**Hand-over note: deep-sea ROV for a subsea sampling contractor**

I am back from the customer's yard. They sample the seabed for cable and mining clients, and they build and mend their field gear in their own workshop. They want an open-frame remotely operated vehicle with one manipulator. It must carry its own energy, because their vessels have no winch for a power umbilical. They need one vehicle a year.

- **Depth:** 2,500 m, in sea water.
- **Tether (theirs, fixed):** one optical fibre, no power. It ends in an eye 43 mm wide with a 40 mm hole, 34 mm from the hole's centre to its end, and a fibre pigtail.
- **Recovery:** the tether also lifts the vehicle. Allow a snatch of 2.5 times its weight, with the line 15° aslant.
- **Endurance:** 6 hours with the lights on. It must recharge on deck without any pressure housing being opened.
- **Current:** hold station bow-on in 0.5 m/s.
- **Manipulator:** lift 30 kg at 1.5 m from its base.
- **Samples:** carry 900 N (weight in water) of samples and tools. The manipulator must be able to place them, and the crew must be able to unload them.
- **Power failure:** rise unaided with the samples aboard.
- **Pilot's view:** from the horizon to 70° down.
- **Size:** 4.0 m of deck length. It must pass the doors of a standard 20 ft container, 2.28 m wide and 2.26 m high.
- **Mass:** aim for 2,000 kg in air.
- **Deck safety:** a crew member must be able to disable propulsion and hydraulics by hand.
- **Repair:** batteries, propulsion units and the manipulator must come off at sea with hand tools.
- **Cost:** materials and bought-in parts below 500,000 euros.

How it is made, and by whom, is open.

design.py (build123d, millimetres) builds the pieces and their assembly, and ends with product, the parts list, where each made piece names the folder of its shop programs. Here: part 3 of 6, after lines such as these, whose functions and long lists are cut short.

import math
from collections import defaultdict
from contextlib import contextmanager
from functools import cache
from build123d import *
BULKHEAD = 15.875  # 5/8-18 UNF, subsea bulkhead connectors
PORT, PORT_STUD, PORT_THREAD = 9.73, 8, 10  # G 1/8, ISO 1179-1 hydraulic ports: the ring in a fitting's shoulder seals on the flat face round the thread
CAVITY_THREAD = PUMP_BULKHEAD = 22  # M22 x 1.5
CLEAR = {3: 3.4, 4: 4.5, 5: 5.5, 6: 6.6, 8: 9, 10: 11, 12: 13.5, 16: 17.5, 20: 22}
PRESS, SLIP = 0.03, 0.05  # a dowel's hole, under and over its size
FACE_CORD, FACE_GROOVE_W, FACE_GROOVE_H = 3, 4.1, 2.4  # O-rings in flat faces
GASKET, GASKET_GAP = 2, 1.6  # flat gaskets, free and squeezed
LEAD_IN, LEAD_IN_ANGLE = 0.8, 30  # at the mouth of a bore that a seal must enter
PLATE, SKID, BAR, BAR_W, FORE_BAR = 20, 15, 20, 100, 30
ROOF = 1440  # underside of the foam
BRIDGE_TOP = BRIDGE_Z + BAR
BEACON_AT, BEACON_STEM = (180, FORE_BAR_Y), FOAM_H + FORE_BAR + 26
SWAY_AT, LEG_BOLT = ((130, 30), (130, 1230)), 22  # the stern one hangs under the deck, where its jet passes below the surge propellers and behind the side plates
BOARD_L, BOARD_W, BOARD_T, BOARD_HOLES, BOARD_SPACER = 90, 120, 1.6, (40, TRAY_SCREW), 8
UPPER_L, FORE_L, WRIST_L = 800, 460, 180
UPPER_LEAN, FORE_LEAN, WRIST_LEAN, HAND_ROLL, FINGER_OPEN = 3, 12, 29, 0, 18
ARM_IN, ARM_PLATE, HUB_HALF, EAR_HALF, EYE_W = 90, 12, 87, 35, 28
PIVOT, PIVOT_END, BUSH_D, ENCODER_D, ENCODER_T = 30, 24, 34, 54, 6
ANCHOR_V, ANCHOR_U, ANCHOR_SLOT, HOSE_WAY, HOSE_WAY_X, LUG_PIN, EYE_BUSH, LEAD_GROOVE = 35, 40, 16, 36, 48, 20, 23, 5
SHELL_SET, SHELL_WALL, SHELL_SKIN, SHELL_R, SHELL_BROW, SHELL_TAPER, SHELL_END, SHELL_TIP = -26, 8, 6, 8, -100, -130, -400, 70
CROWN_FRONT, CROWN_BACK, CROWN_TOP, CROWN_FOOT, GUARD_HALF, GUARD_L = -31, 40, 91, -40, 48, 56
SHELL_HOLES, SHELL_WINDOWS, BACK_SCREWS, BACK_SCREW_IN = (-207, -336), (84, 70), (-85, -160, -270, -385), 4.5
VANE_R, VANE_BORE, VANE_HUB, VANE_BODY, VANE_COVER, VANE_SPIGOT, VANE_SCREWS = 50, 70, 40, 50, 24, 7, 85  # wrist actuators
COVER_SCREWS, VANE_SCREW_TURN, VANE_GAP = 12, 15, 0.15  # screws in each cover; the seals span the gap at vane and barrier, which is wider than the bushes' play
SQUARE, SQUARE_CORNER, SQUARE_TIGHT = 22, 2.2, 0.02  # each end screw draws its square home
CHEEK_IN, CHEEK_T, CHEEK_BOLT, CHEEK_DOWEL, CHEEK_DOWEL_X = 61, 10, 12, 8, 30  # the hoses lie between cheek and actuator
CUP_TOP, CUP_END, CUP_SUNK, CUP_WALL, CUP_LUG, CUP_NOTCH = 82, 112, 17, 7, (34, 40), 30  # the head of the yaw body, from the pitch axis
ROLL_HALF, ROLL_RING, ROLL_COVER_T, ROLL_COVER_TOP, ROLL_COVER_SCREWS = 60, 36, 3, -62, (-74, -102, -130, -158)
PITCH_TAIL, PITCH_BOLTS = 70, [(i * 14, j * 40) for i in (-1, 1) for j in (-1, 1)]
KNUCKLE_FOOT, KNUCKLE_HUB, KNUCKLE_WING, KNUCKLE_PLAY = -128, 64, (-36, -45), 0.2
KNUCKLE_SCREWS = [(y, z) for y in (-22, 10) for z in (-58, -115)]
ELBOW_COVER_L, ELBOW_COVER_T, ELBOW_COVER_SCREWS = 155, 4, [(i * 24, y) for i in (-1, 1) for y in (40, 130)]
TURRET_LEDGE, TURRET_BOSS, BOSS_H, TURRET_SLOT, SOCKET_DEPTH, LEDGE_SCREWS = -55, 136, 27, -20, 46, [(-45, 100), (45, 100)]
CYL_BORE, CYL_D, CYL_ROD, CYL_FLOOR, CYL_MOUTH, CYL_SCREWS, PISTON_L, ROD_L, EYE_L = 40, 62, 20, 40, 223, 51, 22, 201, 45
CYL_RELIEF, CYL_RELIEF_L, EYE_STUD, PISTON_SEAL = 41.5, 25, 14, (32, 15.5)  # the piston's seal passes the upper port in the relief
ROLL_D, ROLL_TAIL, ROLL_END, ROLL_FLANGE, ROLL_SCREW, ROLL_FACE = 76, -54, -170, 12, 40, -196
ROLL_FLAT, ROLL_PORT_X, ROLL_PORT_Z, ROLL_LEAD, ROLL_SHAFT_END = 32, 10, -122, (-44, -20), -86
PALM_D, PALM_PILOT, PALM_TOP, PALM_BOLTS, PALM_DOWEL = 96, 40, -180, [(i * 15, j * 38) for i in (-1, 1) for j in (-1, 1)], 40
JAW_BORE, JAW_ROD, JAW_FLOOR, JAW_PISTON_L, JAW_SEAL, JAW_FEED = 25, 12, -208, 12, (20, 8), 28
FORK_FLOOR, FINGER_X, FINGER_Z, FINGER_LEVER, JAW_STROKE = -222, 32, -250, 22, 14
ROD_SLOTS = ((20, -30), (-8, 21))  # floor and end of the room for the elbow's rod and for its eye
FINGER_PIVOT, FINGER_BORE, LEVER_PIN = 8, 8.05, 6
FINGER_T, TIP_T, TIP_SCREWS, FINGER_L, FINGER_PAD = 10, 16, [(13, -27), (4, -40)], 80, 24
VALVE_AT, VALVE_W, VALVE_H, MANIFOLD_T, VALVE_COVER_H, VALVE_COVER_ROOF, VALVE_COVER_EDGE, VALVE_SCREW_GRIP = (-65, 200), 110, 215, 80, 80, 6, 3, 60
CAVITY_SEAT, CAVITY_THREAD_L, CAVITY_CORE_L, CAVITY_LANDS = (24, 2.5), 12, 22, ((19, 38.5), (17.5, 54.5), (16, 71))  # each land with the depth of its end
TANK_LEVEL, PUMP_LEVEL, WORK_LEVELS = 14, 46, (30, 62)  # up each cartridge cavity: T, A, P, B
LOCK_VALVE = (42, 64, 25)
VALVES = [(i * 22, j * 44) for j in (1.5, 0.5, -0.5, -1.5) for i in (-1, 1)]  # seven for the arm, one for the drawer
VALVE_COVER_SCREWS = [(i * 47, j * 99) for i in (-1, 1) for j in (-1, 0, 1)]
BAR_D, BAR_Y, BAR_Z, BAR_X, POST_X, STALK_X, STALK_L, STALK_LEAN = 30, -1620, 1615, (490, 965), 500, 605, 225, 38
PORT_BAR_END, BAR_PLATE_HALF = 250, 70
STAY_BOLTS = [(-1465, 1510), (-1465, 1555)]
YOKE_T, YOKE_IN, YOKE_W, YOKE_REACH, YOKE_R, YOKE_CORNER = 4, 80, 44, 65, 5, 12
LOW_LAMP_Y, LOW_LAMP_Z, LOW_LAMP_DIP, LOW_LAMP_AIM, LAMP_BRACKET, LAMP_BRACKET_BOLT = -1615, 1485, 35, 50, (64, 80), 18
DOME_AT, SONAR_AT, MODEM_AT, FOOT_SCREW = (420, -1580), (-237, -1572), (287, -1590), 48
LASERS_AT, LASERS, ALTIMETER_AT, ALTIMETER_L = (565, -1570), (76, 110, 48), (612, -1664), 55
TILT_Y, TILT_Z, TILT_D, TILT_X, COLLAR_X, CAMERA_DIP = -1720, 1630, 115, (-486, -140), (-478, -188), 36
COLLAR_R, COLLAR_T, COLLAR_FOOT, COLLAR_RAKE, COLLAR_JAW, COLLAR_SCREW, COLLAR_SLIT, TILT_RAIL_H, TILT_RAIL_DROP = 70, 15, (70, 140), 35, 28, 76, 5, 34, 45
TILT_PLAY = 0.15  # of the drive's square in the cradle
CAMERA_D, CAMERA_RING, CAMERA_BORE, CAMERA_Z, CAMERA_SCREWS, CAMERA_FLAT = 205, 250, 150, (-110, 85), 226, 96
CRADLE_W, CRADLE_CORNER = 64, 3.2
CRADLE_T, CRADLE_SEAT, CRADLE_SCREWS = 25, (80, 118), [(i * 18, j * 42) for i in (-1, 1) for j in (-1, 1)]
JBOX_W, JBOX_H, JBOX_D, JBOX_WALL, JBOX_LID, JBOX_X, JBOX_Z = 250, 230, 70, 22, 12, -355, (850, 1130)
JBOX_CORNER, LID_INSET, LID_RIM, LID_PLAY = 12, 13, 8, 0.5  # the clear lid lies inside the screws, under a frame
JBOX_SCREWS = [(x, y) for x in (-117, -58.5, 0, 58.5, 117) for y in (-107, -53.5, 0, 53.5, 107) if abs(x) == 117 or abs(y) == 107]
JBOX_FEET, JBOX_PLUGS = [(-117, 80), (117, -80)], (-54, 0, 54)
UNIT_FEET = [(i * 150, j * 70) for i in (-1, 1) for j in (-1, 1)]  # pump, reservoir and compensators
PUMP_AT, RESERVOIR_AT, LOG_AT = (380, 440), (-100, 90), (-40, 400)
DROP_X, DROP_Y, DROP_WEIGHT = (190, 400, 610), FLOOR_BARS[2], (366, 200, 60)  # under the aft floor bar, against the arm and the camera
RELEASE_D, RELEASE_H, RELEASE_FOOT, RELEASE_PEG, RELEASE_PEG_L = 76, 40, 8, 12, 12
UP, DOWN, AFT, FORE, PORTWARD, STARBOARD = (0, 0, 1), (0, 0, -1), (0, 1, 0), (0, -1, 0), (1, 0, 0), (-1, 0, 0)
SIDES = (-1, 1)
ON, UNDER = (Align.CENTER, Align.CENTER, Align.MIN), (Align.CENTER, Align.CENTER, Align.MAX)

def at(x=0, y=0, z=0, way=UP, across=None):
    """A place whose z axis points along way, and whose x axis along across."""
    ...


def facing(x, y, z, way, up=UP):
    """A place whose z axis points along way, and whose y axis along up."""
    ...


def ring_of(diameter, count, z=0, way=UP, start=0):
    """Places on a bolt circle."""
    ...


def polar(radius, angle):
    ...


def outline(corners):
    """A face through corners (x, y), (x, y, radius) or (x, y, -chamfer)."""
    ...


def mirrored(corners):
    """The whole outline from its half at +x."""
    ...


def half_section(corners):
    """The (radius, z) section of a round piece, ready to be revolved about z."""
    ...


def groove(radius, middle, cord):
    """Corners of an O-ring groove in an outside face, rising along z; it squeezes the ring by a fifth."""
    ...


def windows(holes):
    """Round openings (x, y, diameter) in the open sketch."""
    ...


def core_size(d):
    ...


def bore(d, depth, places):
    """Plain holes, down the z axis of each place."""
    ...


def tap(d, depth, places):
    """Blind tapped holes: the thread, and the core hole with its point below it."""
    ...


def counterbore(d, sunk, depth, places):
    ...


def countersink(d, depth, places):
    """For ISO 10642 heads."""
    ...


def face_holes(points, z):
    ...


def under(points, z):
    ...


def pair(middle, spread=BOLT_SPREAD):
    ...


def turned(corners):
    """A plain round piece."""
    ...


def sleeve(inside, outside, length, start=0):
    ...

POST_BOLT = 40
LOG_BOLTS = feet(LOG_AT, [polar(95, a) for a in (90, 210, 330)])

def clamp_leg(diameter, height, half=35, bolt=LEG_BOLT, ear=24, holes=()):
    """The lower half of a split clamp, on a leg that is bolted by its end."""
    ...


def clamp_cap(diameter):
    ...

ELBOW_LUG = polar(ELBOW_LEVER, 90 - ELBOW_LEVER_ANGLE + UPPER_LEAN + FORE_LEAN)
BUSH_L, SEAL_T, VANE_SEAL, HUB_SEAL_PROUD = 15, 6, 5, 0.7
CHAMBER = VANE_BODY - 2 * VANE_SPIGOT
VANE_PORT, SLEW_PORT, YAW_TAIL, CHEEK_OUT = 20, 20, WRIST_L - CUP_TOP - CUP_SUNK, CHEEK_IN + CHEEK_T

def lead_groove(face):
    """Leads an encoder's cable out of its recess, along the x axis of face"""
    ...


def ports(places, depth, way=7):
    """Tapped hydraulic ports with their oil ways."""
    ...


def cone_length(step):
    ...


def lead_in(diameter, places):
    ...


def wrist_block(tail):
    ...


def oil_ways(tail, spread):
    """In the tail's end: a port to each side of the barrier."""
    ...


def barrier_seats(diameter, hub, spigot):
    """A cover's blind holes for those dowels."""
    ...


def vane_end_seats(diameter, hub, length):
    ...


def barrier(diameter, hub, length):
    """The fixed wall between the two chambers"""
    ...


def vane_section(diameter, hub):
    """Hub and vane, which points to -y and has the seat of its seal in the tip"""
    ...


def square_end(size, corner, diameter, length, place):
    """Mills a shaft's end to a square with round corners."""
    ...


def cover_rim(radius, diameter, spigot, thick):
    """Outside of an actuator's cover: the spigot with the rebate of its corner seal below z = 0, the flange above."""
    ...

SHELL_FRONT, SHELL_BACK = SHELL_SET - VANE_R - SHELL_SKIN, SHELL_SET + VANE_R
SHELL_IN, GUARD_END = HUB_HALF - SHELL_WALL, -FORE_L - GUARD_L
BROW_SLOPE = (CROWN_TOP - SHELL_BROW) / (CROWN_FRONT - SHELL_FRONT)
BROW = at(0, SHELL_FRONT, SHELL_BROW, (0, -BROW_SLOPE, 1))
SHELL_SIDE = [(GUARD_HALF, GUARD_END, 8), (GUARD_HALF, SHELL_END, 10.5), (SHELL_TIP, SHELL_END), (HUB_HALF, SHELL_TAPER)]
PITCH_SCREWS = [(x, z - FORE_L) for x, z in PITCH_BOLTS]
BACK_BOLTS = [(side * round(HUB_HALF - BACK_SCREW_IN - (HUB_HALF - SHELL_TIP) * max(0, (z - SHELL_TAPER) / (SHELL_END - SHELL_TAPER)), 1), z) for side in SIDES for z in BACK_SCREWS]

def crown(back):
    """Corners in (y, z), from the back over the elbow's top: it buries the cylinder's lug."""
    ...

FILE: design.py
def make_elbow_knuckle():
    """Stands between the forearm's walls; the hoses wrap its hub on both sides of the lug, and go down before its wings."""
    front, back, half = SHELL_FRONT + SHELL_SKIN + KNUCKLE_PLAY, SHELL_BACK - KNUCKLE_PLAY, SHELL_IN - KNUCKLE_PLAY
    wing_y, wing_z = KNUCKLE_WING
    with BuildPart() as knuckle:
        with BuildSketch(Plane.YZ):
            add(outline([(front, KNUCKLE_FOOT, -1), (back, KNUCKLE_FOOT, -1), *crown(back), (front, SHELL_BROW + BROW_SLOPE * (front - SHELL_FRONT))]))
        extrude(amount=EAR_HALF, both=True)
        with BuildSketch(Plane.YZ):
            Circle(KNUCKLE_HUB / 2)
            add(outline([(wing_y, KNUCKLE_FOOT, 8), (back, KNUCKLE_FOOT, -1), (back, wing_z, 8), (wing_y, wing_z, 8)]))
        extrude(amount=half, both=True)
        tap(5, 12, [BROW * Pos(*screw) for screw in ELBOW_COVER_SCREWS])
        tap(8, 16, [at(side * half, y, z, (side, 0, 0)) for side in SIDES for y, z in KNUCKLE_SCREWS])
        for floor, end in ROD_SLOTS:
            with BuildSketch(Plane.XZ.offset(-floor)), Locations((0, end)):
                RectangleRounded(EYE_W + 2, 200, 8.5, align=(Align.CENTER, Align.MIN))
            extrude(amount=-60, mode=Mode.SUBTRACT)
        bore(BUSH_D, 2 * half, [at(half, 0, 0, PORTWARD)])
        bore(LUG_PIN, 2 * EAR_HALF, [at(EAR_HALF, *ELBOW_LUG, PORTWARD)])
    return knuckle.part


def make_forearm_shell():
    """A tapered channel from the solid, open behind. Its walls rise round the elbow, and its front runs on over the pitch actuator as a guard."""
    skin, depth = SHELL_FRONT + SHELL_SKIN, CROWN_BACK - SHELL_FRONT
    with BuildPart() as shell:
        with BuildSketch(Plane.XZ.offset(-SHELL_FRONT)):
            add(outline(mirrored([*SHELL_SIDE, (HUB_HALF, CROWN_TOP)])))
        extrude(amount=-depth)
        fillet([edge for edge in shell.edges().group_by(Axis.Y)[0] if abs(edge.center().X) > SHELL_TIP], SHELL_R)
        with BuildSketch(Plane.YZ):
            add(outline([(SHELL_FRONT, GUARD_END), (skin, GUARD_END), (skin, SHELL_END), (SHELL_BACK, SHELL_END), *crown(SHELL_BACK), (SHELL_FRONT, SHELL_BROW)]))
        extrude(amount=HUB_HALF, both=True, mode=Mode.INTERSECT)
        with BuildSketch(Plane.XZ.offset(-skin)):
            add(outline(mirrored([(SHELL_TIP - SHELL_WALL, SHELL_END), (SHELL_IN, SHELL_TAPER), (SHELL_IN, CROWN_TOP)])))
        extrude(amount=-depth, mode=Mode.SUBTRACT)
        with BuildSketch(Plane.XZ.offset(-SHELL_FRONT)):
            add(outline(mirrored([(SHELL_IN, SHELL_BROW, 10.5), (SHELL_IN, 0)])))
        extrude(amount=-SHELL_SKIN, mode=Mode.SUBTRACT)
        bore(SHELL_WINDOWS[0], SHELL_SKIN, [at(0, SHELL_FRONT, z, FORE) for z in SHELL_HOLES])
        bore(SHELL_WINDOWS[1], 2 * HUB_HALF, [at(HUB_HALF, SHELL_SET, z, PORTWARD) for z in SHELL_HOLES])
        hub = at(HUB_HALF, 0, 0, PORTWARD)
        bore(BUSH_D + 4, 2 * HUB_HALF, [hub])
        bore(ENCODER_D, ENCODER_T, [hub])
        lead_groove(hub)
        countersink(8, SHELL_WALL, [at(side * HUB_HALF, y, z, (side, 0, 0)) for side in SIDES for y, z in KNUCKLE_SCREWS])
        bore(CLEAR[8], SHELL_SKIN, [at(x, SHELL_FRONT, z, FORE) for x, z in PITCH_SCREWS])
        tap(4, 12, [at(x, SHELL_BACK, z, AFT) for x, z in BACK_BOLTS])
    return shell.part


def make_forearm_back():
    """Drawn in (x, z); it closes the shell to a box"""
    with BuildPart() as back:
        with BuildSketch():
            add(outline(mirrored([*SHELL_SIDE, (HUB_HALF, CROWN_FOOT - 5, 3)])))
            windows([(0, z, SHELL_WINDOWS[0]) for z in SHELL_HOLES])
        extrude(amount=SHELL_SKIN)
        bore(CLEAR[4], SHELL_SKIN, face_holes(BACK_BOLTS, SHELL_SKIN))
        bore(CLEAR[8], SHELL_SKIN, face_holes(PITCH_SCREWS, SHELL_SKIN))
    return back.part

# ---- lift and elbow cylinders, z from the barrel's eye toward the rod
CYL_BARREL = [(0, -22), (CYL_D / 2, -22), (CYL_D / 2, CYL_MOUTH, -0.5), (CYL_RELIEF / 2 + 0.6, CYL_MOUTH), (CYL_RELIEF / 2, CYL_MOUTH - 2), (CYL_RELIEF / 2, CYL_MOUTH - CYL_RELIEF_L),
              (CYL_BORE / 2, CYL_MOUTH - CYL_RELIEF_L - 2), (CYL_BORE / 2, CYL_FLOOR), (0, CYL_FLOOR)]
GLAND_IN, GLAND_OUT, TANG = 14, 12, 32
ROD_SEAL_D, GLAND_LIP, ROD_GROOVE = 28, 3, SEAL_T + 0.3  # closed grooves to ISO 5597; each seal is folded in past its lip
ROD_GROOVES = (GLAND_LIP - GLAND_IN, GLAND_OUT - GLAND_LIP - ROD_GROOVE)
CYL_GLAND = [(CYL_ROD / 2, -GLAND_IN, -0.3), (CYL_RELIEF / 2 - 0.03, -GLAND_IN, -0.8), *groove(CYL_RELIEF / 2 - 0.03, -6, 2), (CYL_RELIEF / 2 - 0.03, 0), (CYL_D / 2, 0, -0.3), (CYL_D / 2, GLAND_OUT, -1),
             (CYL_ROD / 2, GLAND_OUT, -0.3)]
PISTON_STOP = 3  # a boss at each end stops the piston before its seal reaches a port


def piston_rim(diameter, foot, length, seal):
    """Corners of a piston's rim, rising along z: it stands clear of the bore, on the guide rings of its seal."""
    r, (root, width), middle = diameter / 2 - 0.3, seal, foot + length / 2
    return [(r, foot, -0.5), (r, middle - width / 2), (root / 2, middle - width / 2), (root / 2, middle + width / 2), (r, middle + width / 2), (r, foot + length, -0.5)]


def piston_seal(diameter, seal):
    """A lip between back-up and guide rings, drawn free."""
    r, root, half = diameter / 2 - 0.01, seal[0] / 2, seal[1] / 2 - 0.1
    return turned([(root, -half), (r, -half), (r, -1.5), (r + 0.6, -0.6), (r + 0.6, 0.6), (r, 1.5), (r, half), (root, half)])


CYL_PISTON = [(0, -PISTON_STOP), (17, -PISTON_STOP), (17, 0), *piston_rim(CYL_BORE, 0, PISTON_L, PISTON_SEAL),
              (17, PISTON_L), (17, PISTON_L + PISTON_STOP), (CYL_ROD / 2 - 0.03, PISTON_L + PISTON_STOP), (CYL_ROD / 2 - 0.03, ROD_L, -1), (0, ROD_L)]
CYL_PORTS, PORT_SEAT = (CYL_FLOOR + 6, CYL_MOUTH - GLAND_IN - 5), CYL_D / 2 - 2


def make_cylinder_barrel():
    with BuildPart() as barrel:
        revolve(half_section(CYL_BARREL), Axis.Z)
        with BuildSketch(Plane.YZ):
            with Locations((0, TANG)):
                Rectangle(2 * CYL_D, CYL_D, align=(Align.CENTER, Align.MAX))
            add(outline(mirrored([(22, -22, 21.9), (22, TANG - 10, 12), (CYL_D / 2 + 1, TANG)])), mode=Mode.SUBTRACT)
        extrude(amount=CYL_D, both=True, mode=Mode.SUBTRACT)
        with Locations([(side * (EYE_W + CYL_D) / 2, 0, TANG) for side in SIDES]):
            Box(CYL_D, 2 * CYL_D, CYL_D, align=UNDER, mode=Mode.SUBTRACT)
        bore(EYE_BUSH, EYE_W, [at(EYE_W / 2, 0, 0, PORTWARD)])
        bore(18, 2, [at(CYL_D / 2, 0, z, PORTWARD) for z in CYL_PORTS])
        bore(PORT, CYL_D / 2 - 5, [at(CYL_D / 2, 0, z, PORTWARD) for z in CYL_PORTS])
        tap(5, 12, ring_of(CYL_SCREWS, 6, CYL_MOUTH, start=30))
    return barrel.part


def make_cylinder_gland():
    with BuildPart() as gland:
        revolve(half_section(CYL_GLAND), Axis.Z)
        bore(ROD_SEAL_D, ROD_GROOVE, [at(z=z + ROD_GROOVE) for z in ROD_GROOVES])
        bore(CLEAR[5], GLAND_OUT, ring_of(CYL_SCREWS, 6, GLAND_OUT, start=30))
    return gland.part


def make_piston_rod():
    with BuildPart() as rod:
        revolve(half_section(CYL_PISTON), Axis.Z)
        tap(EYE_STUD, 22, [at(0, 0, ROD_L)])
    return rod.part


def make_rod_eye():
    with BuildPart() as eye:
        revolve(half_section([(0, -EYE_L - 18), (EYE_STUD / 2, -EYE_L - 18, -0.6), (EYE_STUD / 2, -EYE_L), (12, -EYE_L), (12, -12), (0, -12)]), Axis.Z)
        with Locations(at(way=PORTWARD)):
            Cylinder(21, EYE_W)
            Cylinder(10.02, EYE_W, mode=Mode.SUBTRACT)
    return eye.part


def make_shoulder_screw():
    """ISO 7379, 20 x 70 with M16."""
    with BuildPart() as screw:
        revolve(half_section([(0, -2 * EAR_HALF - 20), (8, -2 * EAR_HALF - 20, -1), (8, 0.3 - 2 * EAR_HALF), (9.98, 0.3 - 2 * EAR_HALF), (9.98, 0), (15, 0), (15, 14, -1), (0, 14)]), Axis.Z)
        with BuildSketch(Plane.XY.offset(14)):
            RegularPolygon(5, 6, major_radius=False)
        extrude(amount=-8, mode=Mode.SUBTRACT)
    return screw.part


def make_hose_fitting():
    with BuildPart() as fitting:
        with BuildSketch():
            RegularPolygon(7, 6, major_radius=False)
        extrude(amount=12)
        Cylinder(PORT / 2, PORT_STUD, align=UNDER)
        bore(4, 12 + PORT_STUD, [at(0, 0, 12)])
    return fitting.part


BANJO_OUT = at(20, 0, 7, PORTWARD)


def make_banjo_fitting():
    """Its eye swivels on a hollow bolt, and the hose leaves sideways."""
    with BuildPart() as fitting:
        add(hollow_bolt(0, 18, 8))
        with Locations(BANJO_OUT):
            Cylinder(5, 15, align=UNDER)
        bore(4, 20, [BANJO_OUT])
    return fitting.part


def hollow_bolt(shank, head, radius=7):
    """Screws into a port; its head has a hexagon socket."""
    foot = -shank - PORT_STUD
    with BuildPart() as bolt:
        revolve(half_section([(2, foot), (PORT / 2, foot), (PORT / 2, 0), (radius, 0), (radius, head, -0.5), (0, head), (0, head - 8), (2, head - 8)]), Axis.Z)
        with BuildSketch(Plane.XY.offset(head)):
            RegularPolygon(2.5, 6, major_radius=False)
        extrude(amount=-4, mode=Mode.SUBTRACT)
    return bolt.part


def make_port_plug():
    return hollow_bolt(0, 4)


# ---- wrist
VANE_COVER_SECTION = [(20, -VANE_SPIGOT, -0.3), *cover_rim(VANE_R, VANE_BORE, VANE_SPIGOT, VANE_COVER), (ENCODER_D / 2, VANE_COVER, -0.3), (ENCODER_D / 2, VANE_COVER - ENCODER_T),
                      (BUSH_D / 2, VANE_COVER - ENCODER_T), (BUSH_D / 2, SEAL_T - VANE_SPIGOT), (20, SEAL_T - VANE_SPIGOT)]
VANE_END = CHEEK_OUT - 0.3
VANE_SHAFT = [(0, -VANE_END), (PIVOT / 2 - 0.02, -VANE_END, -0.5), (PIVOT / 2 - 0.02, 0.05 - CHAMBER / 2), (VANE_BORE / 2 - VANE_GAP, 0.05 - CHAMBER / 2),
              (VANE_BORE / 2 - VANE_GAP, CHAMBER / 2 - 0.05), (PIVOT / 2 - 0.02, CHAMBER / 2 - 0.05), (PIVOT / 2 - 0.02, VANE_END, -0.5), (0, VANE_END)]


PITCH_ROW, YAW_ROW = (CUP_TOP + CUP_END) / 2, -ROLL_END - ROLL_RING / 2  # each cheek's screws and dowels, from its square


def cheek_seats(z):
    """Two screws and two dowels for each cheek, in the faces that look along y."""
    row = lambda spread: [at(x, side * CHEEK_IN, z, (0, side, 0)) for side in SIDES for x in pair(0, spread)]
    tap(8, 17, row(CHEEK_BOLT))
    bore(CHEEK_DOWEL + SLIP, 11, row(CHEEK_DOWEL_X))


def make_pitch_body():
    """Square outside: it is screwed between the forearm's guard and its back."""
    with BuildPart() as body:
        add(wrist_block(PITCH_TAIL))
        with BuildSketch(Plane.YZ):
            RectangleRounded(2 * VANE_R, 2 * VANE_R, 3)
            Circle(VANE_R - 1, mode=Mode.SUBTRACT)
        extrude(amount=VANE_BODY / 2, both=True)
        oil_ways(PITCH_TAIL, VANE_PORT)
        tap(8, 12, [at(x, side * VANE_R, z, (0, side, 0)) for side in SIDES for x, z in PITCH_BOLTS])
    return body.part


def make_yaw_body():
    """Its head fills the wrist between the cheeks: the banjos lie sunk in it, and the hand's hoses pass through its corners."""
    top, floor, inside, (lug_y, lug_x) = WRIST_L - CUP_TOP, WRIST_L - CUP_END, CHEEK_OUT - CUP_WALL, CUP_LUG
    with BuildPart() as body:
        add(wrist_block(floor))
        with Locations((0, 0, floor)):
            Box(2 * CHEEK_OUT, 2 * CHEEK_IN, top - floor, align=ON)
        with BuildSketch(Plane.XY.offset(YAW_TAIL)):
            Rectangle(2 * inside, 2 * CHEEK_IN)
            with Locations([(0, y) for y in pair(0, lug_y + CHEEK_IN / 2)]):
                RectangleRounded(2 * lug_x, CHEEK_IN, 4, mode=Mode.SUBTRACT)
        extrude(amount=CUP_SUNK, mode=Mode.SUBTRACT)
        with BuildSketch(Plane.XY.offset(floor)), Locations([(x, y) for x in pair(0, (inside + lug_x) / 2) for y in pair(0, CUP_NOTCH + CHEEK_IN / 2)]):
            RectangleRounded(inside - lug_x, CHEEK_IN, 8.5)
        extrude(amount=top - floor, mode=Mode.SUBTRACT)
        oil_ways(YAW_TAIL, VANE_PORT)
        cheek_seats(WRIST_L - PITCH_ROW)
    return body.part


def make_wrist_barrier():
    return barrier(VANE_BORE, VANE_HUB, CHAMBER)


def make_wrist_shaft():
    with BuildPart() as shaft:
        revolve(half_section(VANE_SHAFT), Axis.Z)
        with BuildSketch():
            Circle(VANE_BORE)
            add(vane_section(VANE_BORE, VANE_HUB), mode=Mode.SUBTRACT)
        extrude(amount=VANE_BODY / 2, both=True, mode=Mode.SUBTRACT)
        vane_end_seats(VANE_BORE, VANE_HUB, CHAMBER)
        for side in SIDES:
            square_end(SQUARE + SQUARE_TIGHT, SQUARE_CORNER + 0.3, PIVOT, VANE_END - CHEEK_IN, at(0, 0, side * VANE_END, (0, 0, side)))
            tap(10, 20, [at(0, 0, side * VANE_END, (0, 0, side))])
    return shaft.part


def make_wrist_cover():
    with BuildPart() as cover:
        revolve(half_section(VANE_COVER_SECTION), Axis.Z)
        counterbore(6, VANE_COVER - 15, VANE_COVER, ring_of(VANE_SCREWS, COVER_SCREWS, VANE_COVER, start=VANE_SCREW_TURN))
        lead_groove(at(z=VANE_COVER, across=AFT))
        barrier_seats(VANE_BORE, VANE_HUB, VANE_SPIGOT)
    return cover.part


def cheek(corners, row):
    """Drawn about its square; corners are its half at +x."""
    with BuildPart() as plate:
        with BuildSketch():
            add(outline(mirrored(corners)))
            RectangleRounded(SQUARE, SQUARE, SQUARE_CORNER, mode=Mode.SUBTRACT)
        extrude(amount=CHEEK_T)
        bore(CLEAR[8], CHEEK_T, [at(x, -row, CHEEK_T) for x in pair(0, CHEEK_BOLT)])
        bore(CHEEK_DOWEL - PRESS, CHEEK_T, [at(x, -row, CHEEK_T) for x in pair(0, CHEEK_DOWEL_X)])
    return plate.part


def make_wrist_cheek():
    """As wide as the forearm is deep; it flares to the head of the yaw body."""
    half = VANE_R + SHELL_SKIN
    return cheek([(CHEEK_OUT, -CUP_END, 3), (CHEEK_OUT, -CUP_TOP, 10), (half, -half - 5, 12), (half, half, half - 0.1)], PITCH_ROW)


def make_yaw_cheek():
    with BuildPart() as plate:
        add(cheek([(ROLL_HALF, ROLL_END), (ROLL_HALF, ROLL_HALF, ROLL_HALF - 0.1)], YAW_ROW))
        tap(4, 10, [at(side * ROLL_HALF, y, CHEEK_T / 2, (side, 0, 0)) for side in SIDES for y in ROLL_COVER_SCREWS])
    return plate.part


ROLL_COVER_BOLTS = [(x, y) for x in pair(0, CHEEK_IN + CHEEK_T / 2) for y in ROLL_COVER_SCREWS]


def make_roll_cover():
    """With the yaw cheeks it boxes in the roll motor and its hoses."""
    with BuildPart() as cover:
        with BuildSketch():
            add(outline(mirrored([(CHEEK_OUT, ROLL_END, 2), (CHEEK_OUT, ROLL_COVER_TOP, 2)])))
        extrude(amount=ROLL_COVER_T)
        bore(CLEAR[4], ROLL_COVER_T, face_holes(ROLL_COVER_BOLTS, ROLL_COVER_T))
    return cover.part


# ---- roll unit and hand, drawn about the yaw axis and pointing to -z
ROLL_PORTS = [at(x, side * ROLL_FLAT, ROLL_PORT_Z, (0, side, 0), UP) for side in SIDES for x in pair(0, ROLL_PORT_X)]  # two turn the hand, two work the jaw
ROLL_BOLTS = [(i * ROLL_SCREW, j * ROLL_SCREW) for i in SIDES for j in SIDES]
ROLL_DISC = ROLL_END - ROLL_FLANGE - 1
JAW_RING, JAW_SEAL_SEAT, JAW_BUSH = (PALM_TOP + ROLL_FACE) / 2, (18, 5), (14, 8)
PALM = [(10, FORK_FLOOR), (JAW_BUSH[0] / 2, FORK_FLOOR), (JAW_BUSH[0] / 2, JAW_FLOOR - JAW_SEAL_SEAT[1]), (JAW_SEAL_SEAT[0] / 2, JAW_FLOOR - JAW_SEAL_SEAT[1]), (JAW_SEAL_SEAT[0] / 2, JAW_FLOOR, -0.3),
        (JAW_BORE / 2, JAW_FLOOR), (JAW_BORE / 2, PALM_TOP - 2), (JAW_BORE / 2 + LEAD_IN, PALM_TOP), (PALM_PILOT / 2 - 0.03, PALM_TOP, -0.8), *reversed(groove(PALM_PILOT / 2 - 0.03, JAW_RING, 2)),
        (PALM_PILOT / 2 - 0.03, ROLL_FACE), (PALM_D / 2, ROLL_FACE, -0.5), (PALM_D / 2, -266), (10, -266)]
JAW_FOOT = JAW_FLOOR + JAW_STROKE / 2 + 2  # the piston's lower face; a boss under it leaves room for the oil
JAW_PISTON = [(0, FINGER_Z + 16), (JAW_ROD / 2 - 0.03, FINGER_Z + 16, -0.5), (JAW_ROD / 2 - 0.03, JAW_FOOT - 2), (11, JAW_FOOT - 2), (11, JAW_FOOT),
              *piston_rim(JAW_BORE, JAW_FOOT, JAW_PISTON_L, JAW_SEAL), (0, JAW_FOOT + JAW_PISTON_L)]
JAW_BLEED = at(PALM_D / 2 - 2, 0, JAW_FLOOR + 2.5, PORTWARD)
FORK_W = 2 * FINGER_T + TIP_T + 1
FINGER_PIN = polar(FINGER_LEVER, 180 - FINGER_OPEN)


def make_roll_body():
    """A collar between the cheeks, into which the roll motor goes from below."""
    with BuildPart() as body:
        with BuildSketch(Plane.XY.offset(ROLL_END)):
            RectangleRounded(2 * ROLL_HALF - 0.4, 2 * CHEEK_IN, 2)
            windows([(0, 0, ROLL_D), (*ROLL_LEAD, 13)])
        extrude(amount=ROLL_RING)
        lead_in(ROLL_D, [at(z=ROLL_END, way=DOWN)])
        tap(8, 16, under(ROLL_BOLTS, ROLL_END))
        cheek_seats(-YAW_ROW)
    return body.part


def make_roll_actuator():
    """A gerotor motor that turns without end; a rotary union in its tail leads the jaw's oil into the shaft. Its inside is left out"""
    with BuildPart() as case:
        revolve(half_section([(0, ROLL_TAIL), (ROLL_D / 2 - 0.05, ROLL_TAIL, -1), (ROLL_D / 2 - 0.05, ROLL_END), (0, ROLL_END)]), Axis.Z)
        with BuildSketch(Plane.XY.offset(ROLL_END)):
            RectangleRounded(2 * VANE_R, 2 * VANE_R, 12)
        extrude(amount=-ROLL_FLANGE)
        with Locations([(0, y, ROLL_END + ROLL_RING) for y in pair(0, ROLL_FLAT + 5)]):
            Box(ROLL_D, 10, -ROLL_END, align=ON, mode=Mode.SUBTRACT)
        bore(42.2, ROLL_SHAFT_END - ROLL_END, [at(z=ROLL_SHAFT_END)])
        bore(50.2, ROLL_FLANGE + 0.2, [at(z=ROLL_END + 0.2)])
        bore(CLEAR[8], ROLL_FLANGE, face_holes(ROLL_BOLTS, ROLL_END))
        bore(PORT, PORT_THREAD, ROLL_PORTS)
    return case.part


def make_roll_output():
    """The jaw's oil leaves it in the middle of the socket, to open, and in the face beside it, to shut."""
    pilot = PALM_PILOT / 2
    with BuildPart() as shaft:
        revolve(half_section([(2, ROLL_SHAFT_END - 0.2), (21, ROLL_SHAFT_END - 0.2), (21, ROLL_END), (25, ROLL_END), (25, ROLL_DISC), (PALM_D / 2, ROLL_DISC, -0.5), (PALM_D / 2, ROLL_FACE, -0.5),
                              (pilot + LEAD_IN, ROLL_FACE), (pilot, ROLL_FACE + 2), (pilot, PALM_TOP + 0.2), (2, PALM_TOP + 0.2)]), Axis.Z)
        bore(8, ROLL_DISC - ROLL_FACE, under(PALM_BOLTS, ROLL_FACE))
        with BuildSketch(Plane.XY.offset(ROLL_FACE)), Locations([(0, y) for y in pair(0, PALM_DOWEL)]):
            SlotCenterToCenter(1, CHEEK_DOWEL + SLIP, rotation=90)  # the pilot centres the palm; the dowels only drive it
        extrude(amount=11, mode=Mode.SUBTRACT)
        bore(4, 10, under([(JAW_FEED, 0)], ROLL_FACE))
    return shaft.part


def make_palm():
    """The jaw's double-acting cylinder and its fork in one; the oil that shuts the jaw comes under the piston by the bleed plug's cross hole."""
    with BuildPart() as palm:
        revolve(half_section(PALM), Axis.Z)
        with Locations((0, 0, FORK_FLOOR)):
            Box(100, FORK_W, 60, align=UNDER, mode=Mode.SUBTRACT)
        with Locations([(0, side * 45, FORK_FLOOR) for side in SIDES]):
            Box(100, 30, 60, align=UNDER, mode=Mode.SUBTRACT)
        bore(CLEAR[8], ROLL_FACE - FORK_FLOOR, face_holes(PALM_BOLTS, ROLL_FACE))
        bore(CHEEK_DOWEL - PRESS, ROLL_FACE - FORK_FLOOR, [at(0, y, ROLL_FACE) for y in pair(0, PALM_DOWEL)])
        bore(11, 1.6, [at(JAW_FEED, 0, ROLL_FACE)])
        bore(3, ROLL_FACE - JAW_BLEED.position.Z, [at(JAW_FEED, 0, ROLL_FACE)])
        bore(16, 2, [JAW_BLEED * Pos(0, 0, 2)])
        ports([JAW_BLEED], PALM_D / 2 - JAW_BORE / 2, way=4)
        bore(FINGER_PIVOT - PRESS, 60, [at(x, 30, FINGER_Z, AFT) for x in pair(0, FINGER_X)])
    return palm.part


def make_jaw_piston():
    """A pin spanner holds it by its crown while the crosshead's screw is tightened"""
    with BuildPart() as piston:
        revolve(half_section(JAW_PISTON), Axis.Z)
        tap(8, 18, [at(z=FINGER_Z + 16, way=DOWN)])
        bore(3, 5, ring_of(12, 2, JAW_FOOT + JAW_PISTON_L))
    return piston.part


def make_jaw_crosshead():
    with BuildPart() as head:
        with BuildSketch():
            add(outline(mirrored([(20, -9, 4), (20, 8, 4), (9, 16)])))
            with Locations([(x, 0) for x in pair(0, FINGER_X - FINGER_LEVER + 0.6)]):
                SlotCenterToCenter(1.6, 6.1, mode=Mode.SUBTRACT)
        extrude(amount=(TIP_T - 1) / 2, both=True)
        bore(8.4, 25, [at(0, 16, 0, AFT)])
    return head.part


def make_finger_plate():
    """Drawn shut, about its pivot."""
    with BuildPart() as plate:
        with BuildSketch():
            add(outline([(-29, 15, -4), (10, 15), (25, -8), (25, -32), (10, -52), (-6, -52), (-6, -20, 5.5), (-29, -2, -3)]))
        extrude(amount=FINGER_T)
        bore(FINGER_BORE, FINGER_T, [at(0, 0, FINGER_T)])
        bore(LEVER_PIN - PRESS, FINGER_T, [at(*FINGER_PIN, FINGER_T)])
        bore(CLEAR[5], FINGER_T, face_holes(TIP_SCREWS, FINGER_T))
    return plate.part


def make_finger_tip():
    """A straight toothed pad on a cranked shank: the pair opens to 100, and pinches thin samples flat."""
    pad, top = -FINGER_X, FINGER_PAD - FINGER_L
    with BuildPart() as tip:
        with BuildSketch():
            add(outline([(4, -18), (21, -18), (21, -32), (8, -50), (pad + 13, top - 8, 3.2), (pad + 13, -FINGER_L, -3), (pad, -FINGER_L),
                         (pad, top - 15), (pad + 4, top - 12, 3.2), (pad, top - 9), (pad, top), (-6, -38, 3.2)]))
        extrude(amount=TIP_T)
        bore(CLEAR[5], TIP_T, face_holes(TIP_SCREWS, TIP_T))
    return tip.part


# ---- valve pack on the turret
MANIFOLD_BOLTS = pair(0, 44)
MANIFOLD_PORTS = [at(math.copysign(VALVE_W / 2, x), y, z, (math.copysign(1, x), 0, 0)) for x, y in VALVES for z in WORK_LEVELS]
VALVE_SOCKETS = [at(-VALVE_W / 2, y, 62, STARBOARD) for y in pair(0, 50)]  # in the cover's aft wall
GALLERIES = [at(x, VALVE_H / 2, z, AFT) for x, _ in VALVES[:2] for z in (PUMP_LEVEL, TANK_LEVEL)]
COVER_OIL = at(-VALVE_W / 2, -50, 25, STARBOARD)
LOCK_SEATS = [facing(math.copysign(VALVE_W / 2, x), y, sum(WORK_LEVELS) / 2, (math.copysign(1, x), 0, 0), DOWN) for x, y in VALVES]
LOCK_BOLTS = [at(0, y, LOCK_VALVE[2]) for y in pair(0, (WORK_LEVELS[1] - WORK_LEVELS[0]) / 2)]
LOCK_OUTLETS = [at(x, LOCK_VALVE[1] / 2, LOCK_VALVE[2] / 2, AFT) for x in pair(0, 11)]
GALLERY_ENDS = [gallery * at(z=-VALVE_H, way=DOWN) for gallery in GALLERIES]


def make_valve_bracket():
    x, y = VALVE_AT
    with BuildPart() as bracket:
        with BuildSketch():
            add(outline([(-HUB_HALF + 10, 84, 10), (HUB_HALF - 10, 84, 10), (HUB_HALF - 10, 138, 10), (x + MANIFOLD_T + 5, 180, 20), (x + MANIFOLD_T + 5, y + VALVE_W / 2, 8), (-HUB_HALF + 10, y + VALVE_W / 2, 8)]))
        extrude(amount=BAR)
        bore(CLEAR[10], BAR, face_holes(LEDGE_SCREWS, BAR))
        bore(CLEAR[8], BAR, [at(x + MANIFOLD_T / 2, y + along, BAR) for along in MANIFOLD_BOLTS])
        bore(16, BAR, [at(x + MANIFOLD_T - end.position.Z, y - end.position.X, BAR) for end in GALLERY_ENDS])  # for the heads of the gallery plugs
    return bracket.part


def cavity_section():
    """A seat for the mouth's O-ring, the thread, and three lands, each narrower than the last and entered by a cone."""
    (seat, seat_depth), core = CAVITY_SEAT, core_size(CAVITY_THREAD)
    corners = [(0, 0), (seat / 2, 0), (seat / 2, -seat_depth), (CAVITY_THREAD / 2, -seat_depth), (CAVITY_THREAD / 2, -CAVITY_THREAD_L), (core / 2, -CAVITY_THREAD_L), (core / 2, -CAVITY_CORE_L)]
    for land, end in CAVITY_LANDS:
        r, z = corners[-1]
        corners += [(land / 2, z - cone_length(r - land / 2)), (land / 2, -end)]
    return corners + [(0, corners[-1][1])]


def make_valve_manifold():
    """Two columns of four-way cartridge cavities, M22 x 1.5, each on a supply and a return gallery"""
    cavity = turned(cavity_section())
    with BuildPart() as block:
        Box(VALVE_W, VALVE_H, MANIFOLD_T, align=ON)
        with Locations(*face_holes(VALVES, MANIFOLD_T)):
            add(cavity, mode=Mode.SUBTRACT)
        ports(MANIFOLD_PORTS, 30)
        bore(core_size(PORT), VALVE_H, GALLERIES)
        bore(PORT, PORT_THREAD, GALLERIES + GALLERY_ENDS)
        tap(5, 11, face_holes(VALVE_COVER_SCREWS, MANIFOLD_T))
        tap(8, 14, [at(x, -VALVE_H / 2, MANIFOLD_T / 2, FORE) for x in MANIFOLD_BOLTS])
        tap(10, 15, [at(way=DOWN)])  # for the arm's anode
    return block.part


def make_lock_valve():
    """Shuts both lines of an actuator until the pump drives one of them"""
    with BuildPart() as valve:
        Box(*LOCK_VALVE, align=ON)
        bore(10, LOCK_VALVE[2], LOCK_BOLTS)
        bore(PORT, PORT_THREAD, LOCK_OUTLETS)
    return valve.part


def make_valve_cover():
    with BuildPart() as cover:
        with BuildSketch():
            RectangleRounded(VALVE_W, VALVE_H, 8)
        extrude(amount=VALVE_COVER_H)
        chamfer(cover.edges().group_by(Axis.Z)[-1], VALVE_COVER_EDGE)
        with BuildSketch():
            RectangleRounded(VALVE_W - 28, VALVE_H - 28, 12)
        extrude(amount=VALVE_COVER_H - VALVE_COVER_ROOF, mode=Mode.SUBTRACT)
        counterbore(5, VALVE_COVER_H - VALVE_SCREW_GRIP, VALVE_COVER_H, face_holes(VALVE_COVER_SCREWS, VALVE_COVER_H))
        bore(BULKHEAD, 14, VALVE_SOCKETS)
        bore(PORT, 14, [COVER_OIL])
    return cover.part


def make_valve_gasket():
    with BuildPart() as gasket:
        with BuildSketch():
            RectangleRounded(VALVE_W, VALVE_H, 8)
            RectangleRounded(VALVE_W - 28, VALVE_H - 28, 12, mode=Mode.SUBTRACT)
            windows([(x, y, CLEAR[5]) for x, y in VALVE_COVER_SCREWS])
        extrude(amount=GASKET)
    return gasket.part


def make_cartridge_valve():
    """Each collar is an O-ring between back-up rings; the oil flows round the waists between them."""
    nose, start = [], CAVITY_CORE_L
    for land, end in CAVITY_LANDS:
        nose = [(6, -start - 6.8), (land / 2 - 0.02, -start - 6.8), (land / 2 - 0.02, -start - 1.8), (6, -start - 1.8)] + nose
        start = end
    half, (seat, seat_depth) = CAVITY_THREAD / 2, CAVITY_SEAT
    return turned([(0, nose[0][1]), *nose[1:], (6, -13), (9, -13), (9, -10.5), (half, -10.5), (half, -seat_depth + 0.1), (seat / 2 - 0.02, -seat_depth + 0.1), (seat / 2 - 0.02, 0),
                   (14, 0), (14, 8), (17, 8), (17, 56, -2), (0, 56)])


# ================================================================ light bar, cameras, boxes
def light_bar(start):
    with BuildPart() as bar:
        Cylinder(BAR_D / 2, BAR_X[1] - start, align=ON)
        tap(8, 18, [at(0, 0, BAR_X[1] - start)])
    return bar.part


def make_light_bar():
    return light_bar(BAR_X[0])


def make_port_light_bar():
    """It runs on inboard, to behind the main camera."""
    return light_bar(PORT_BAR_END)


def make_lamp_stalk():
    """Welded to the bar, whose axis is x; the root flares outboard."""
    with BuildPart() as stalk:
        with BuildSketch():
            add(outline([(-14, BAR_D / 2), (115, BAR_D / 2), (115, BAR_D / 2 + 4), (14, 65, 60), (14, STALK_L), (-14, STALK_L)]))
        extrude(amount=SKID)
        bore(7, SKID, face_holes([(8, 36), (30, 33), (52, 29)], SKID))
        tap(8, 18, [at(0, STALK_L, SKID / 2, AFT)])
    return stalk.part


def make_bar_post():
    return clamp_leg(BAR_D, BAR_Z - ROOF, half=58, bolt=POST_BOLT, holes=[(0, -60, 52), (0, -128, 52)])


def make_bar_plate():
    """The port bar's broad post."""
    return clamp_leg(BAR_D, BAR_Z - ROOF, half=BAR_PLATE_HALF, bolt=POST_BOLT)


def make_lamp_bracket():
    """Drawn in (y, z) from the shelf; a lower lamp's yoke is screwed to its outer face."""
    wide, high = LAMP_BRACKET
    with BuildPart() as bracket:
        with BuildSketch():
            add(outline(mirrored([(wide / 2, 0), (wide / 2, high, -10)])))
        extrude(amount=BAR)
        bore(8, BAR, [at(0, LOW_LAMP_Z - ROOF, BAR)])
        tap(8, 18, [at(y, 0, BAR / 2, FORE) for y in pair(0, LAMP_BRACKET_BOLT)])
    return bracket.part


def make_bar_cap():
    return clamp_cap(BAR_D)


def make_bar_stay():
    """Drawn in (y, z); steadies the bar from the side plate's nose."""
    with BuildPart() as stay:
        with BuildSketch():
            add(outline([(-1445, 1482, 15), (-1445, 1575, 15), (BAR_Y + 20, BAR_Z), (BAR_Y, BAR_Z - 40)]))
            with Locations((BAR_Y, BAR_Z)):
                Circle(48)
            windows([(BAR_Y, BAR_Z, BAR_D + 0.4)])
        extrude(amount=8)
        bore(CLEAR[8], 8, face_holes(STAY_BOLTS, 8))
    return stay.part


def make_yoke():
    """A U of sheet that stands on z = 0."""
    inner, outer = YOKE_IN / 2, YOKE_IN / 2 + YOKE_T
    top = YOKE_REACH + YOKE_CORNER
    with BuildPart() as yoke:
        with BuildSketch(Plane.XZ):
            add(outline(mirrored([(outer, 0, YOKE_R + YOKE_T), (outer, top), (inner, top), (inner, YOKE_T, YOKE_R)])))
        extrude(amount=YOKE_W / 2, both=True)
        with BuildSketch(Plane.YZ):
            add(outline(mirrored([(YOKE_W / 2, 0), (YOKE_W / 2, top, -YOKE_CORNER)])))
        extrude(amount=outer, both=True, mode=Mode.INTERSECT)
        bore(CLEAR[8], YOKE_T, [at(0, 0, YOKE_T)])
        bore(CLEAR[6], 2 * outer, [at(outer, 0, YOKE_REACH, PORTWARD)])
    return yoke.part


def trunnioned(corners):
    """A lamp or camera that looks along z and pivots about x in a yoke."""
    with BuildPart() as unit:
        revolve(half_section(corners), Axis.Z)
        with Locations(at(way=PORTWARD)):
            Cylinder(17, YOKE_IN)
        bore(6, 12, [at(side * YOKE_IN / 2, 0, 0, (side, 0, 0)) for side in SIDES])
    return unit.part


def make_lamp():
    """An octagonal body with a round nose."""
    with BuildPart() as lamp:
        add(trunnioned([(0, -58), (6, -58), (9, -44), (9, -32), (29, -32), (29, 36), (33, 36), (30, 88, -2), (24, 88), (24, 80), (22, 80), (8, 58), (0, 58)]))
        with BuildSketch(Plane.XY.offset(-32)):
            RegularPolygon(38, 8, major_radius=False, rotation=22.5)
        extrude(amount=60)
        chamfer([edge for edge in lamp.edges().filter_by(GeomType.LINE) if round(edge.center().Z, 3) in (-32, 28)], 5)
        bore(6, 12, [at(side * YOKE_IN / 2, 0, 0, (side, 0, 0)) for side in SIDES])
    return lamp.part


def make_lamp_window():
    return turned([(0, 80), (24, 80), (24, 86), (0, 86)])


def make_task_camera():
    return trunnioned([(0, -58), (6, -58), (9, -44), (9, -34), (38, -34, -4), (38, 70), (44, 70, -1), (44, 96, -3), (33, 96), (33, 88), (14, 88), (14, 80), (0, 80)])


def make_task_camera_port():
    return turned([(0, 88), (33, 88), (33, 108, 19), (0, 108)])


def footed(corners, hole=CLEAR[6], thick=5):
    """A round instrument on a foot with two screw holes."""
    with BuildPart() as unit:
        revolve(half_section(corners), Axis.Z)
        with BuildSketch():
            SlotCenterToCenter(2 * FOOT_SCREW, 20, rotation=90)
        extrude(amount=thick)
        bore(hole, thick, [at(0, y, thick) for y in pair(0, FOOT_SCREW)])
    return unit.part


def make_sonar():
    return footed([(0, 0), (33, 0), (33, 128), (37, 128), (37, 150), (0, 150)])


def make_sonar_head():
    return turned([(0, 150), (35, 150), (35, 236, 4), (0, 236)])


def make_panoramic_camera():
    return footed([(0, 0), (40, 0), (40, 12), (34, 12), (34, 46, 33), (0, 46)])


def make_optical_modem():
    with BuildPart() as modem:
        add(footed([(0, 0), (22, 0), (22, 30), (0, 30)], 6, 12))
        with Locations(at(0, 0, 80, PORTWARD)):
            add(turned([(0, -60), (60, -60, 14), (60, 70, 30), (0, 70)]))
    return modem.part


def make_laser_scaler():
    """Two parallel beams, which give the main camera's picture its scale."""
    with BuildPart() as lasers:
        Box(*LASERS, align=ON)
        fillet(lasers.edges().filter_by(Axis.Y).group_by(Axis.Z)[-1], 20)
        bore(14, 3, [at(x, LASERS[1] / 2, LASERS[2] / 2, AFT) for x in pair(0, 20)])
        bore(6, 12, under([(0, y) for y in pair(0, LEG_BOLT)], 0))
    return lasers.part


def make_altimeter():
    return turned([(3, 0), (20, 0), (20, ALTIMETER_L - 25), (15, ALTIMETER_L - 22), (15, ALTIMETER_L, 10), (0, ALTIMETER_L), (0, 12), (3, 12)])


def make_beacon():
    """Its hollow M20 stem passes through the foam and the roof bar"""
    return turned([(4, -BEACON_STEM), (10, -BEACON_STEM, -1), (10, 0), (45, 0), (45, 10), (38, 14), (38, 70, 16), (0, 70), (0, 0), (4, 0)])

def tilt_collar(drop):
    """Drawn in (y, z) about the tilt axis: a slit ring, raked aft to its foot; the rail lies on its front."""
    r, (toe, heel), jaw = COLLAR_R, COLLAR_FOOT, BRIDGE_TOP - TILT_Z
    crown, pad = r * math.tan(math.radians(90 - COLLAR_RAKE) / 2), -TILT_RAIL_DROP - TILT_RAIL_H / 2
    leg = [(toe, -drop), (toe, jaw, 20)] if drop > -jaw else []
    with BuildPart() as collar:
        with BuildSketch():
            add(outline([(-r, r, r), (-r, pad, 3), (-COLLAR_JAW, pad, 6), (-COLLAR_JAW, jaw, 3), *leg[::-1], (heel, -drop),
                         (heel, r - (heel - crown) / math.tan(math.radians(COLLAR_RAKE)), 20), (crown, r, r)]))
            windows([(0, 0, TILT_D)])
            Rectangle(COLLAR_SLIT, 2 * r, align=(Align.CENTER, Align.MAX), mode=Mode.SUBTRACT)
        extrude(amount=COLLAR_T)
        bore(CLEAR[6], COLLAR_JAW, [at(-COLLAR_JAW, -COLLAR_SCREW, COLLAR_T / 2, STARBOARD)])
        tap(6, 14, [at(x, y, COLLAR_T / 2, STARBOARD) for x, y in ((COLLAR_SLIT / 2, -COLLAR_SCREW), (-r, -TILT_RAIL_DROP))])
        tap(8, 17, [at(x, -drop, COLLAR_T / 2, FORE) for x in pair((toe + heel) / 2, LEG_BOLT)])
    return collar.part


def make_tilt_collar():
    """The outer one, which stands behind the light bar's post."""
    return tilt_collar(TILT_Z - ROOF)


def make_inner_tilt_collar():
    return tilt_collar(TILT_Z - BRIDGE_TOP)


def make_tilt_rail():
    span = COLLAR_X[1] - COLLAR_X[0]
    with BuildPart() as rail:
        with BuildSketch():
            RectangleRounded(span + COLLAR_T, TILT_RAIL_H, 4)
            windows([(36 * k, 0, 14) for k in range(-3, 4)])
        extrude(amount=6)
        bore(CLEAR[6], 6, [at(x, 0, 6) for x in pair(0, span / 2)])
    return rail.part


def make_tilt_drive():
    """Along z, with the output face at 0."""
    length = TILT_X[1] - TILT_X[0]
    return turned([(0, -length - 30), (7, -length - 30), (10, -length), (TILT_D / 2, -length, -3), (TILT_D / 2, 0, -2), (15.1, 0), (15.1, -30), (0, -30)])


def make_tilt_output():
    reach = -TILT_X[1] - CAMERA_FLAT - 1
    with BuildPart() as shaft:
        revolve(half_section([(0, -29.8), (15, -29.8), (15, reach, -1), (0, reach)]), Axis.Z)
        square_end(SQUARE - TILT_PLAY, CRADLE_CORNER + 0.8, 30, CRADLE_T - 1, at(0, 0, reach))
        bore(CLEAR[6], 30, [at(15, 0, reach + 1 - CRADLE_T / 2, PORTWARD)])
    return shaft.part


def make_camera_cradle():
    """A bolt across it and the square keeps the camera on its shaft."""
    with BuildPart() as cradle:
        with BuildSketch():
            RectangleRounded(CRADLE_W, 112, 12)
            RectangleRounded(SQUARE, SQUARE, CRADLE_CORNER, mode=Mode.SUBTRACT)
        extrude(amount=CRADLE_T)
        counterbore(8, 9, CRADLE_T, face_holes(CRADLE_SCREWS, CRADLE_T))
        bore(CLEAR[6], CRADLE_W, [at(CRADLE_W / 2, 0, CRADLE_T / 2, PORTWARD)])
    return cradle.part


CAMERA_DOME, CAMERA_PLUG = 48, 55
PORT_GLASS_D, PORT_GLASS_T, PORT_RING = 200, 40, 192  # the glass bears on a land
HOOD_LIP = FACE_GROOVE_H + PORT_GLASS_T + GASKET_GAP
CAMERA_BARREL = [(CAMERA_BORE / 2, CAMERA_Z[0], -1), (CAMERA_RING / 2, CAMERA_Z[0], -1), (CAMERA_RING / 2, CAMERA_Z[0] + 22), (CAMERA_D / 2, CAMERA_Z[0] + 22), (CAMERA_D / 2, CAMERA_Z[1] - 20),
                 (CAMERA_RING / 2, CAMERA_Z[1] - 20), (CAMERA_RING / 2, CAMERA_Z[1], -1), (PORT_RING / 2, CAMERA_Z[1]),
                 (PORT_RING / 2, CAMERA_Z[1] + FACE_GROOVE_H), (CAMERA_BORE / 2, CAMERA_Z[1] + FACE_GROOVE_H, -1)]
CAMERA_BACK = [(0, -16), (CAMERA_BORE / 2 - 0.05, -16, -1), *groove(CAMERA_BORE / 2 - 0.05, -8, 4), (CAMERA_BORE / 2 - 0.05, 0), (CAMERA_RING / 2, 0, -1), (CAMERA_RING / 2, 24, -2),
               (100, 24, 1), (100, CAMERA_DOME, 22), (0, CAMERA_DOME)]
CAMERA_HOOD = [(PORT_GLASS_D / 2 + 0.3, 0, -1), (CAMERA_RING / 2, 0, -1), (CAMERA_RING / 2, 58, 30), (100, 76), (96, 76), (88, HOOD_LIP + 5), (88, HOOD_LIP), (PORT_GLASS_D / 2 + 0.3, HOOD_LIP)]
CAMERA_HEAD_SCREWS = [(x, 0) for x in pair(0, 62)]


def make_camera_barrel():
    """Looks along z."""
    with BuildPart() as barrel:
        revolve(half_section(CAMERA_BARREL), Axis.Z)
        with Locations((-CAMERA_FLAT - 10, 0, 0)):
            Box(20, *CRADLE_SEAT, mode=Mode.SUBTRACT)
        tap(8, 13, [at(-CAMERA_FLAT, y, z, STARBOARD) for y, z in CRADLE_SCREWS])
        bore(6, 22, ring_of(CAMERA_SCREWS, 6, CAMERA_Z[0], DOWN, 30))
        bore(CLEAR[6], 20, ring_of(CAMERA_SCREWS, 6, CAMERA_Z[1], UP, 30))
    return barrel.part


def make_camera_back():
    with BuildPart() as back:
        revolve(half_section(CAMERA_BACK), Axis.Z)
        bore(CLEAR[6], 24, ring_of(CAMERA_SCREWS, 6, 24, start=30))
        bore(core_size(BULKHEAD), CAMERA_DOME + 16, [at(0, CAMERA_PLUG, CAMERA_DOME)])
        bore(BULKHEAD, 16, [at(0, CAMERA_PLUG, CAMERA_DOME)])
        tap(6, 13, [at(x, y, -16, DOWN) for x, y in CAMERA_HEAD_SCREWS])
    return back.part


def make_camera_hood():
    with BuildPart() as hood:
        revolve(half_section(CAMERA_HOOD), Axis.Z)
        tap(6, 14, ring_of(CAMERA_SCREWS, 6, 0, DOWN, 30))
    return hood.part


def make_port_glass():
    """A dome port on a ground flange."""
    return turned([(0, 22), (50, 18, 60), (CAMERA_BORE / 2 - 4, 0), (PORT_GLASS_D / 2, 0), (PORT_GLASS_D / 2, PORT_GLASS_T), (84, PORT_GLASS_T), (50, 60, 150), (0, 63)])


def make_port_gasket():
    """Between hood and glass: it presses the glass onto its O-ring until the sea takes over."""
    return sleeve(178, PORT_GLASS_D, GASKET)


def make_camera_head():
    """Three lenses on one block"""
    with BuildPart() as head:
        Box(140, 40, 5, align=ON)
        Box(104, 80, 105, align=ON)
        with Locations([(x, 0, 105) for x in (-36, 0, 36)]):
            Cylinder(16, 65, align=ON)
        bore(CLEAR[6], 5, face_holes(CAMERA_HEAD_SCREWS, 5))
    return head.part


def band_clamp(diameter):
    with BuildPart() as band:
        add(sleeve(diameter, diameter + 1.6, 14))
        with Locations((0, diameter / 2 + 6, 7)):
            Box(34, 11, 14)
    return band.part


def box_rim():
    with BuildSketch() as rim:
        RectangleRounded(JBOX_W, JBOX_H, 10)
        RectangleRounded(JBOX_W - 2 * JBOX_WALL, JBOX_H - 2 * JBOX_WALL, JBOX_CORNER, mode=Mode.SUBTRACT)
    return rim.sketch


JBOX_FLOOR = 12
JBOX_OIL = [at(x, side * JBOX_H / 2, 30, (0, side, 0)) for x, side in ((-30, -1), (30, -1), (-30, 1))]
JBOX_POSTS = [(j * BOARD_HOLES[1], i * BOARD_HOLES[0]) for i in SIDES for j in SIDES]


def make_junction_box():
    with BuildPart() as box:
        with BuildSketch():
            RectangleRounded(JBOX_W, JBOX_H, 10)
        extrude(amount=JBOX_FLOOR)
        extrude(box_rim(), JBOX_D, dir=UP)
        tap(5, 12, face_holes(JBOX_SCREWS, JBOX_D))
        tap(6, 14, [at(x, y, 0, DOWN) for x, y in JBOX_FEET])
        tap(3, 8, face_holes(JBOX_POSTS, JBOX_FLOOR))
        bore(BULKHEAD, JBOX_WALL, [at(side * JBOX_W / 2, y, 36, (side, 0, 0)) for side in SIDES for y in JBOX_PLUGS])
        bore(PORT, JBOX_WALL, JBOX_OIL)
    return box.part


def inset_outline(inset):
    """The box's outline, drawn in by inset."""
    return outline(mirrored([(JBOX_W / 2 - inset, y, JBOX_CORNER + JBOX_WALL - inset) for y in pair(0, JBOX_H / 2 - inset)]))


FRAME_T = GASKET_GAP + JBOX_LID


def make_junction_gasket():
    """The frame's rebate keeps it in place."""
    with BuildPart() as gasket:
        with BuildSketch():
            add(inset_outline(LID_INSET - LID_PLAY))
            add(inset_outline(JBOX_WALL - LID_PLAY), mode=Mode.SUBTRACT)
        extrude(amount=GASKET)
    return gasket.part


def make_junction_lid():
    """It has no holes, and meets neither screws nor thread locker; its rim is milled to thickness, and bears the gasket's 3 MPa."""
    with BuildPart() as lid:
        extrude(inset_outline(LID_INSET), LID_RIM, dir=UP)
        extrude(inset_outline(JBOX_WALL), JBOX_LID, dir=UP)
    return lid.part


def make_lid_frame():
    """Seats on the box metal to metal, which sets the gasket's squeeze at a fifth."""
    with BuildPart() as frame:
        with BuildSketch():
            RectangleRounded(JBOX_W, JBOX_H, 10)
            add(inset_outline(JBOX_WALL - LID_PLAY), mode=Mode.SUBTRACT)
        extrude(amount=FRAME_T)
        extrude(inset_outline(LID_INSET - LID_PLAY), GASKET_GAP + LID_RIM, dir=UP, mode=Mode.SUBTRACT)
        bore(CLEAR[5], FRAME_T, face_holes(JBOX_SCREWS, FRAME_T))
    return frame.part


def make_load_switch():
    with BuildPart() as block:
        Box(BOARD_W, BOARD_L, 4, align=ON)
        with GridLocations(12, 36, 8, 2):
            Box(10, 28, 28, align=ON)
        bore(CLEAR[3], 4, face_holes(JBOX_POSTS, 4))
    return block.part


def lying_unit(corners, height):
    """A round hydraulic unit that lies along x on two feet."""
    with BuildPart() as unit:
        with Locations(at(0, 0, height, PORTWARD)):
            add(turned(corners))
        with Locations([(x, 0) for x in pair(0, UNIT_FEET[-1][0])]):
            Box(26, 2 * UNIT_FEET[-1][1] + 26, 10, align=ON)
            Box(26, 70, height, align=ON)
        bore(CLEAR[8], 10, face_holes(UNIT_FEET, 10))
    return unit.part


def make_pump_unit():
    """Oil-filled motor, gear pump and filter"""
    return lying_unit([(0, -200), (60, -200, 8), (60, -130), (85, -130, 6), (85, 130, 6), (50, 130), (50, 215, 6), (0, 215)], 95)


def make_reservoir():
    """A spring-loaded rolling diaphragm"""
    return lying_unit([(0, -190), (55, -190, 6), (55, -130), (105, -130, 20), (105, -10), (115, -10), (115, 10), (105, 10), (105, 130, 20), (55, 130), (55, 190, 6), (0, 190)], 125)


def make_compensator():
    return lying_unit([(0, -200), (45, -200, 8), (45, -130), (75, -130, 12), (75, -90), (82, -90), (82, -70), (75, -70), (75, 130, 12), (45, 130), (45, 180, 8), (0, 180)], 90)


def make_doppler_log():
    """Looks down through the deck"""
    with BuildPart() as log:
        revolve(half_section([(0, -50), (65, -50, -18), (65, 0), (108, 0), (108, 10), (70, 10), (70, 190, 10), (0, 190)]), Axis.Z)
        bore(CLEAR[8], 10, [at(x - LOG_AT[0], y - LOG_AT[1], 10) for x, y in LOG_BOLTS])
    return log.part


def make_drop_weight():
    """Left on the seabed for the samples taken; the release's peg keeps it from sliding"""
    with BuildPart() as weight:
        Box(*DROP_WEIGHT, align=UNDER)
        bore(RELEASE_PEG + 1, RELEASE_PEG_L + 8, [at()])
    return weight.part
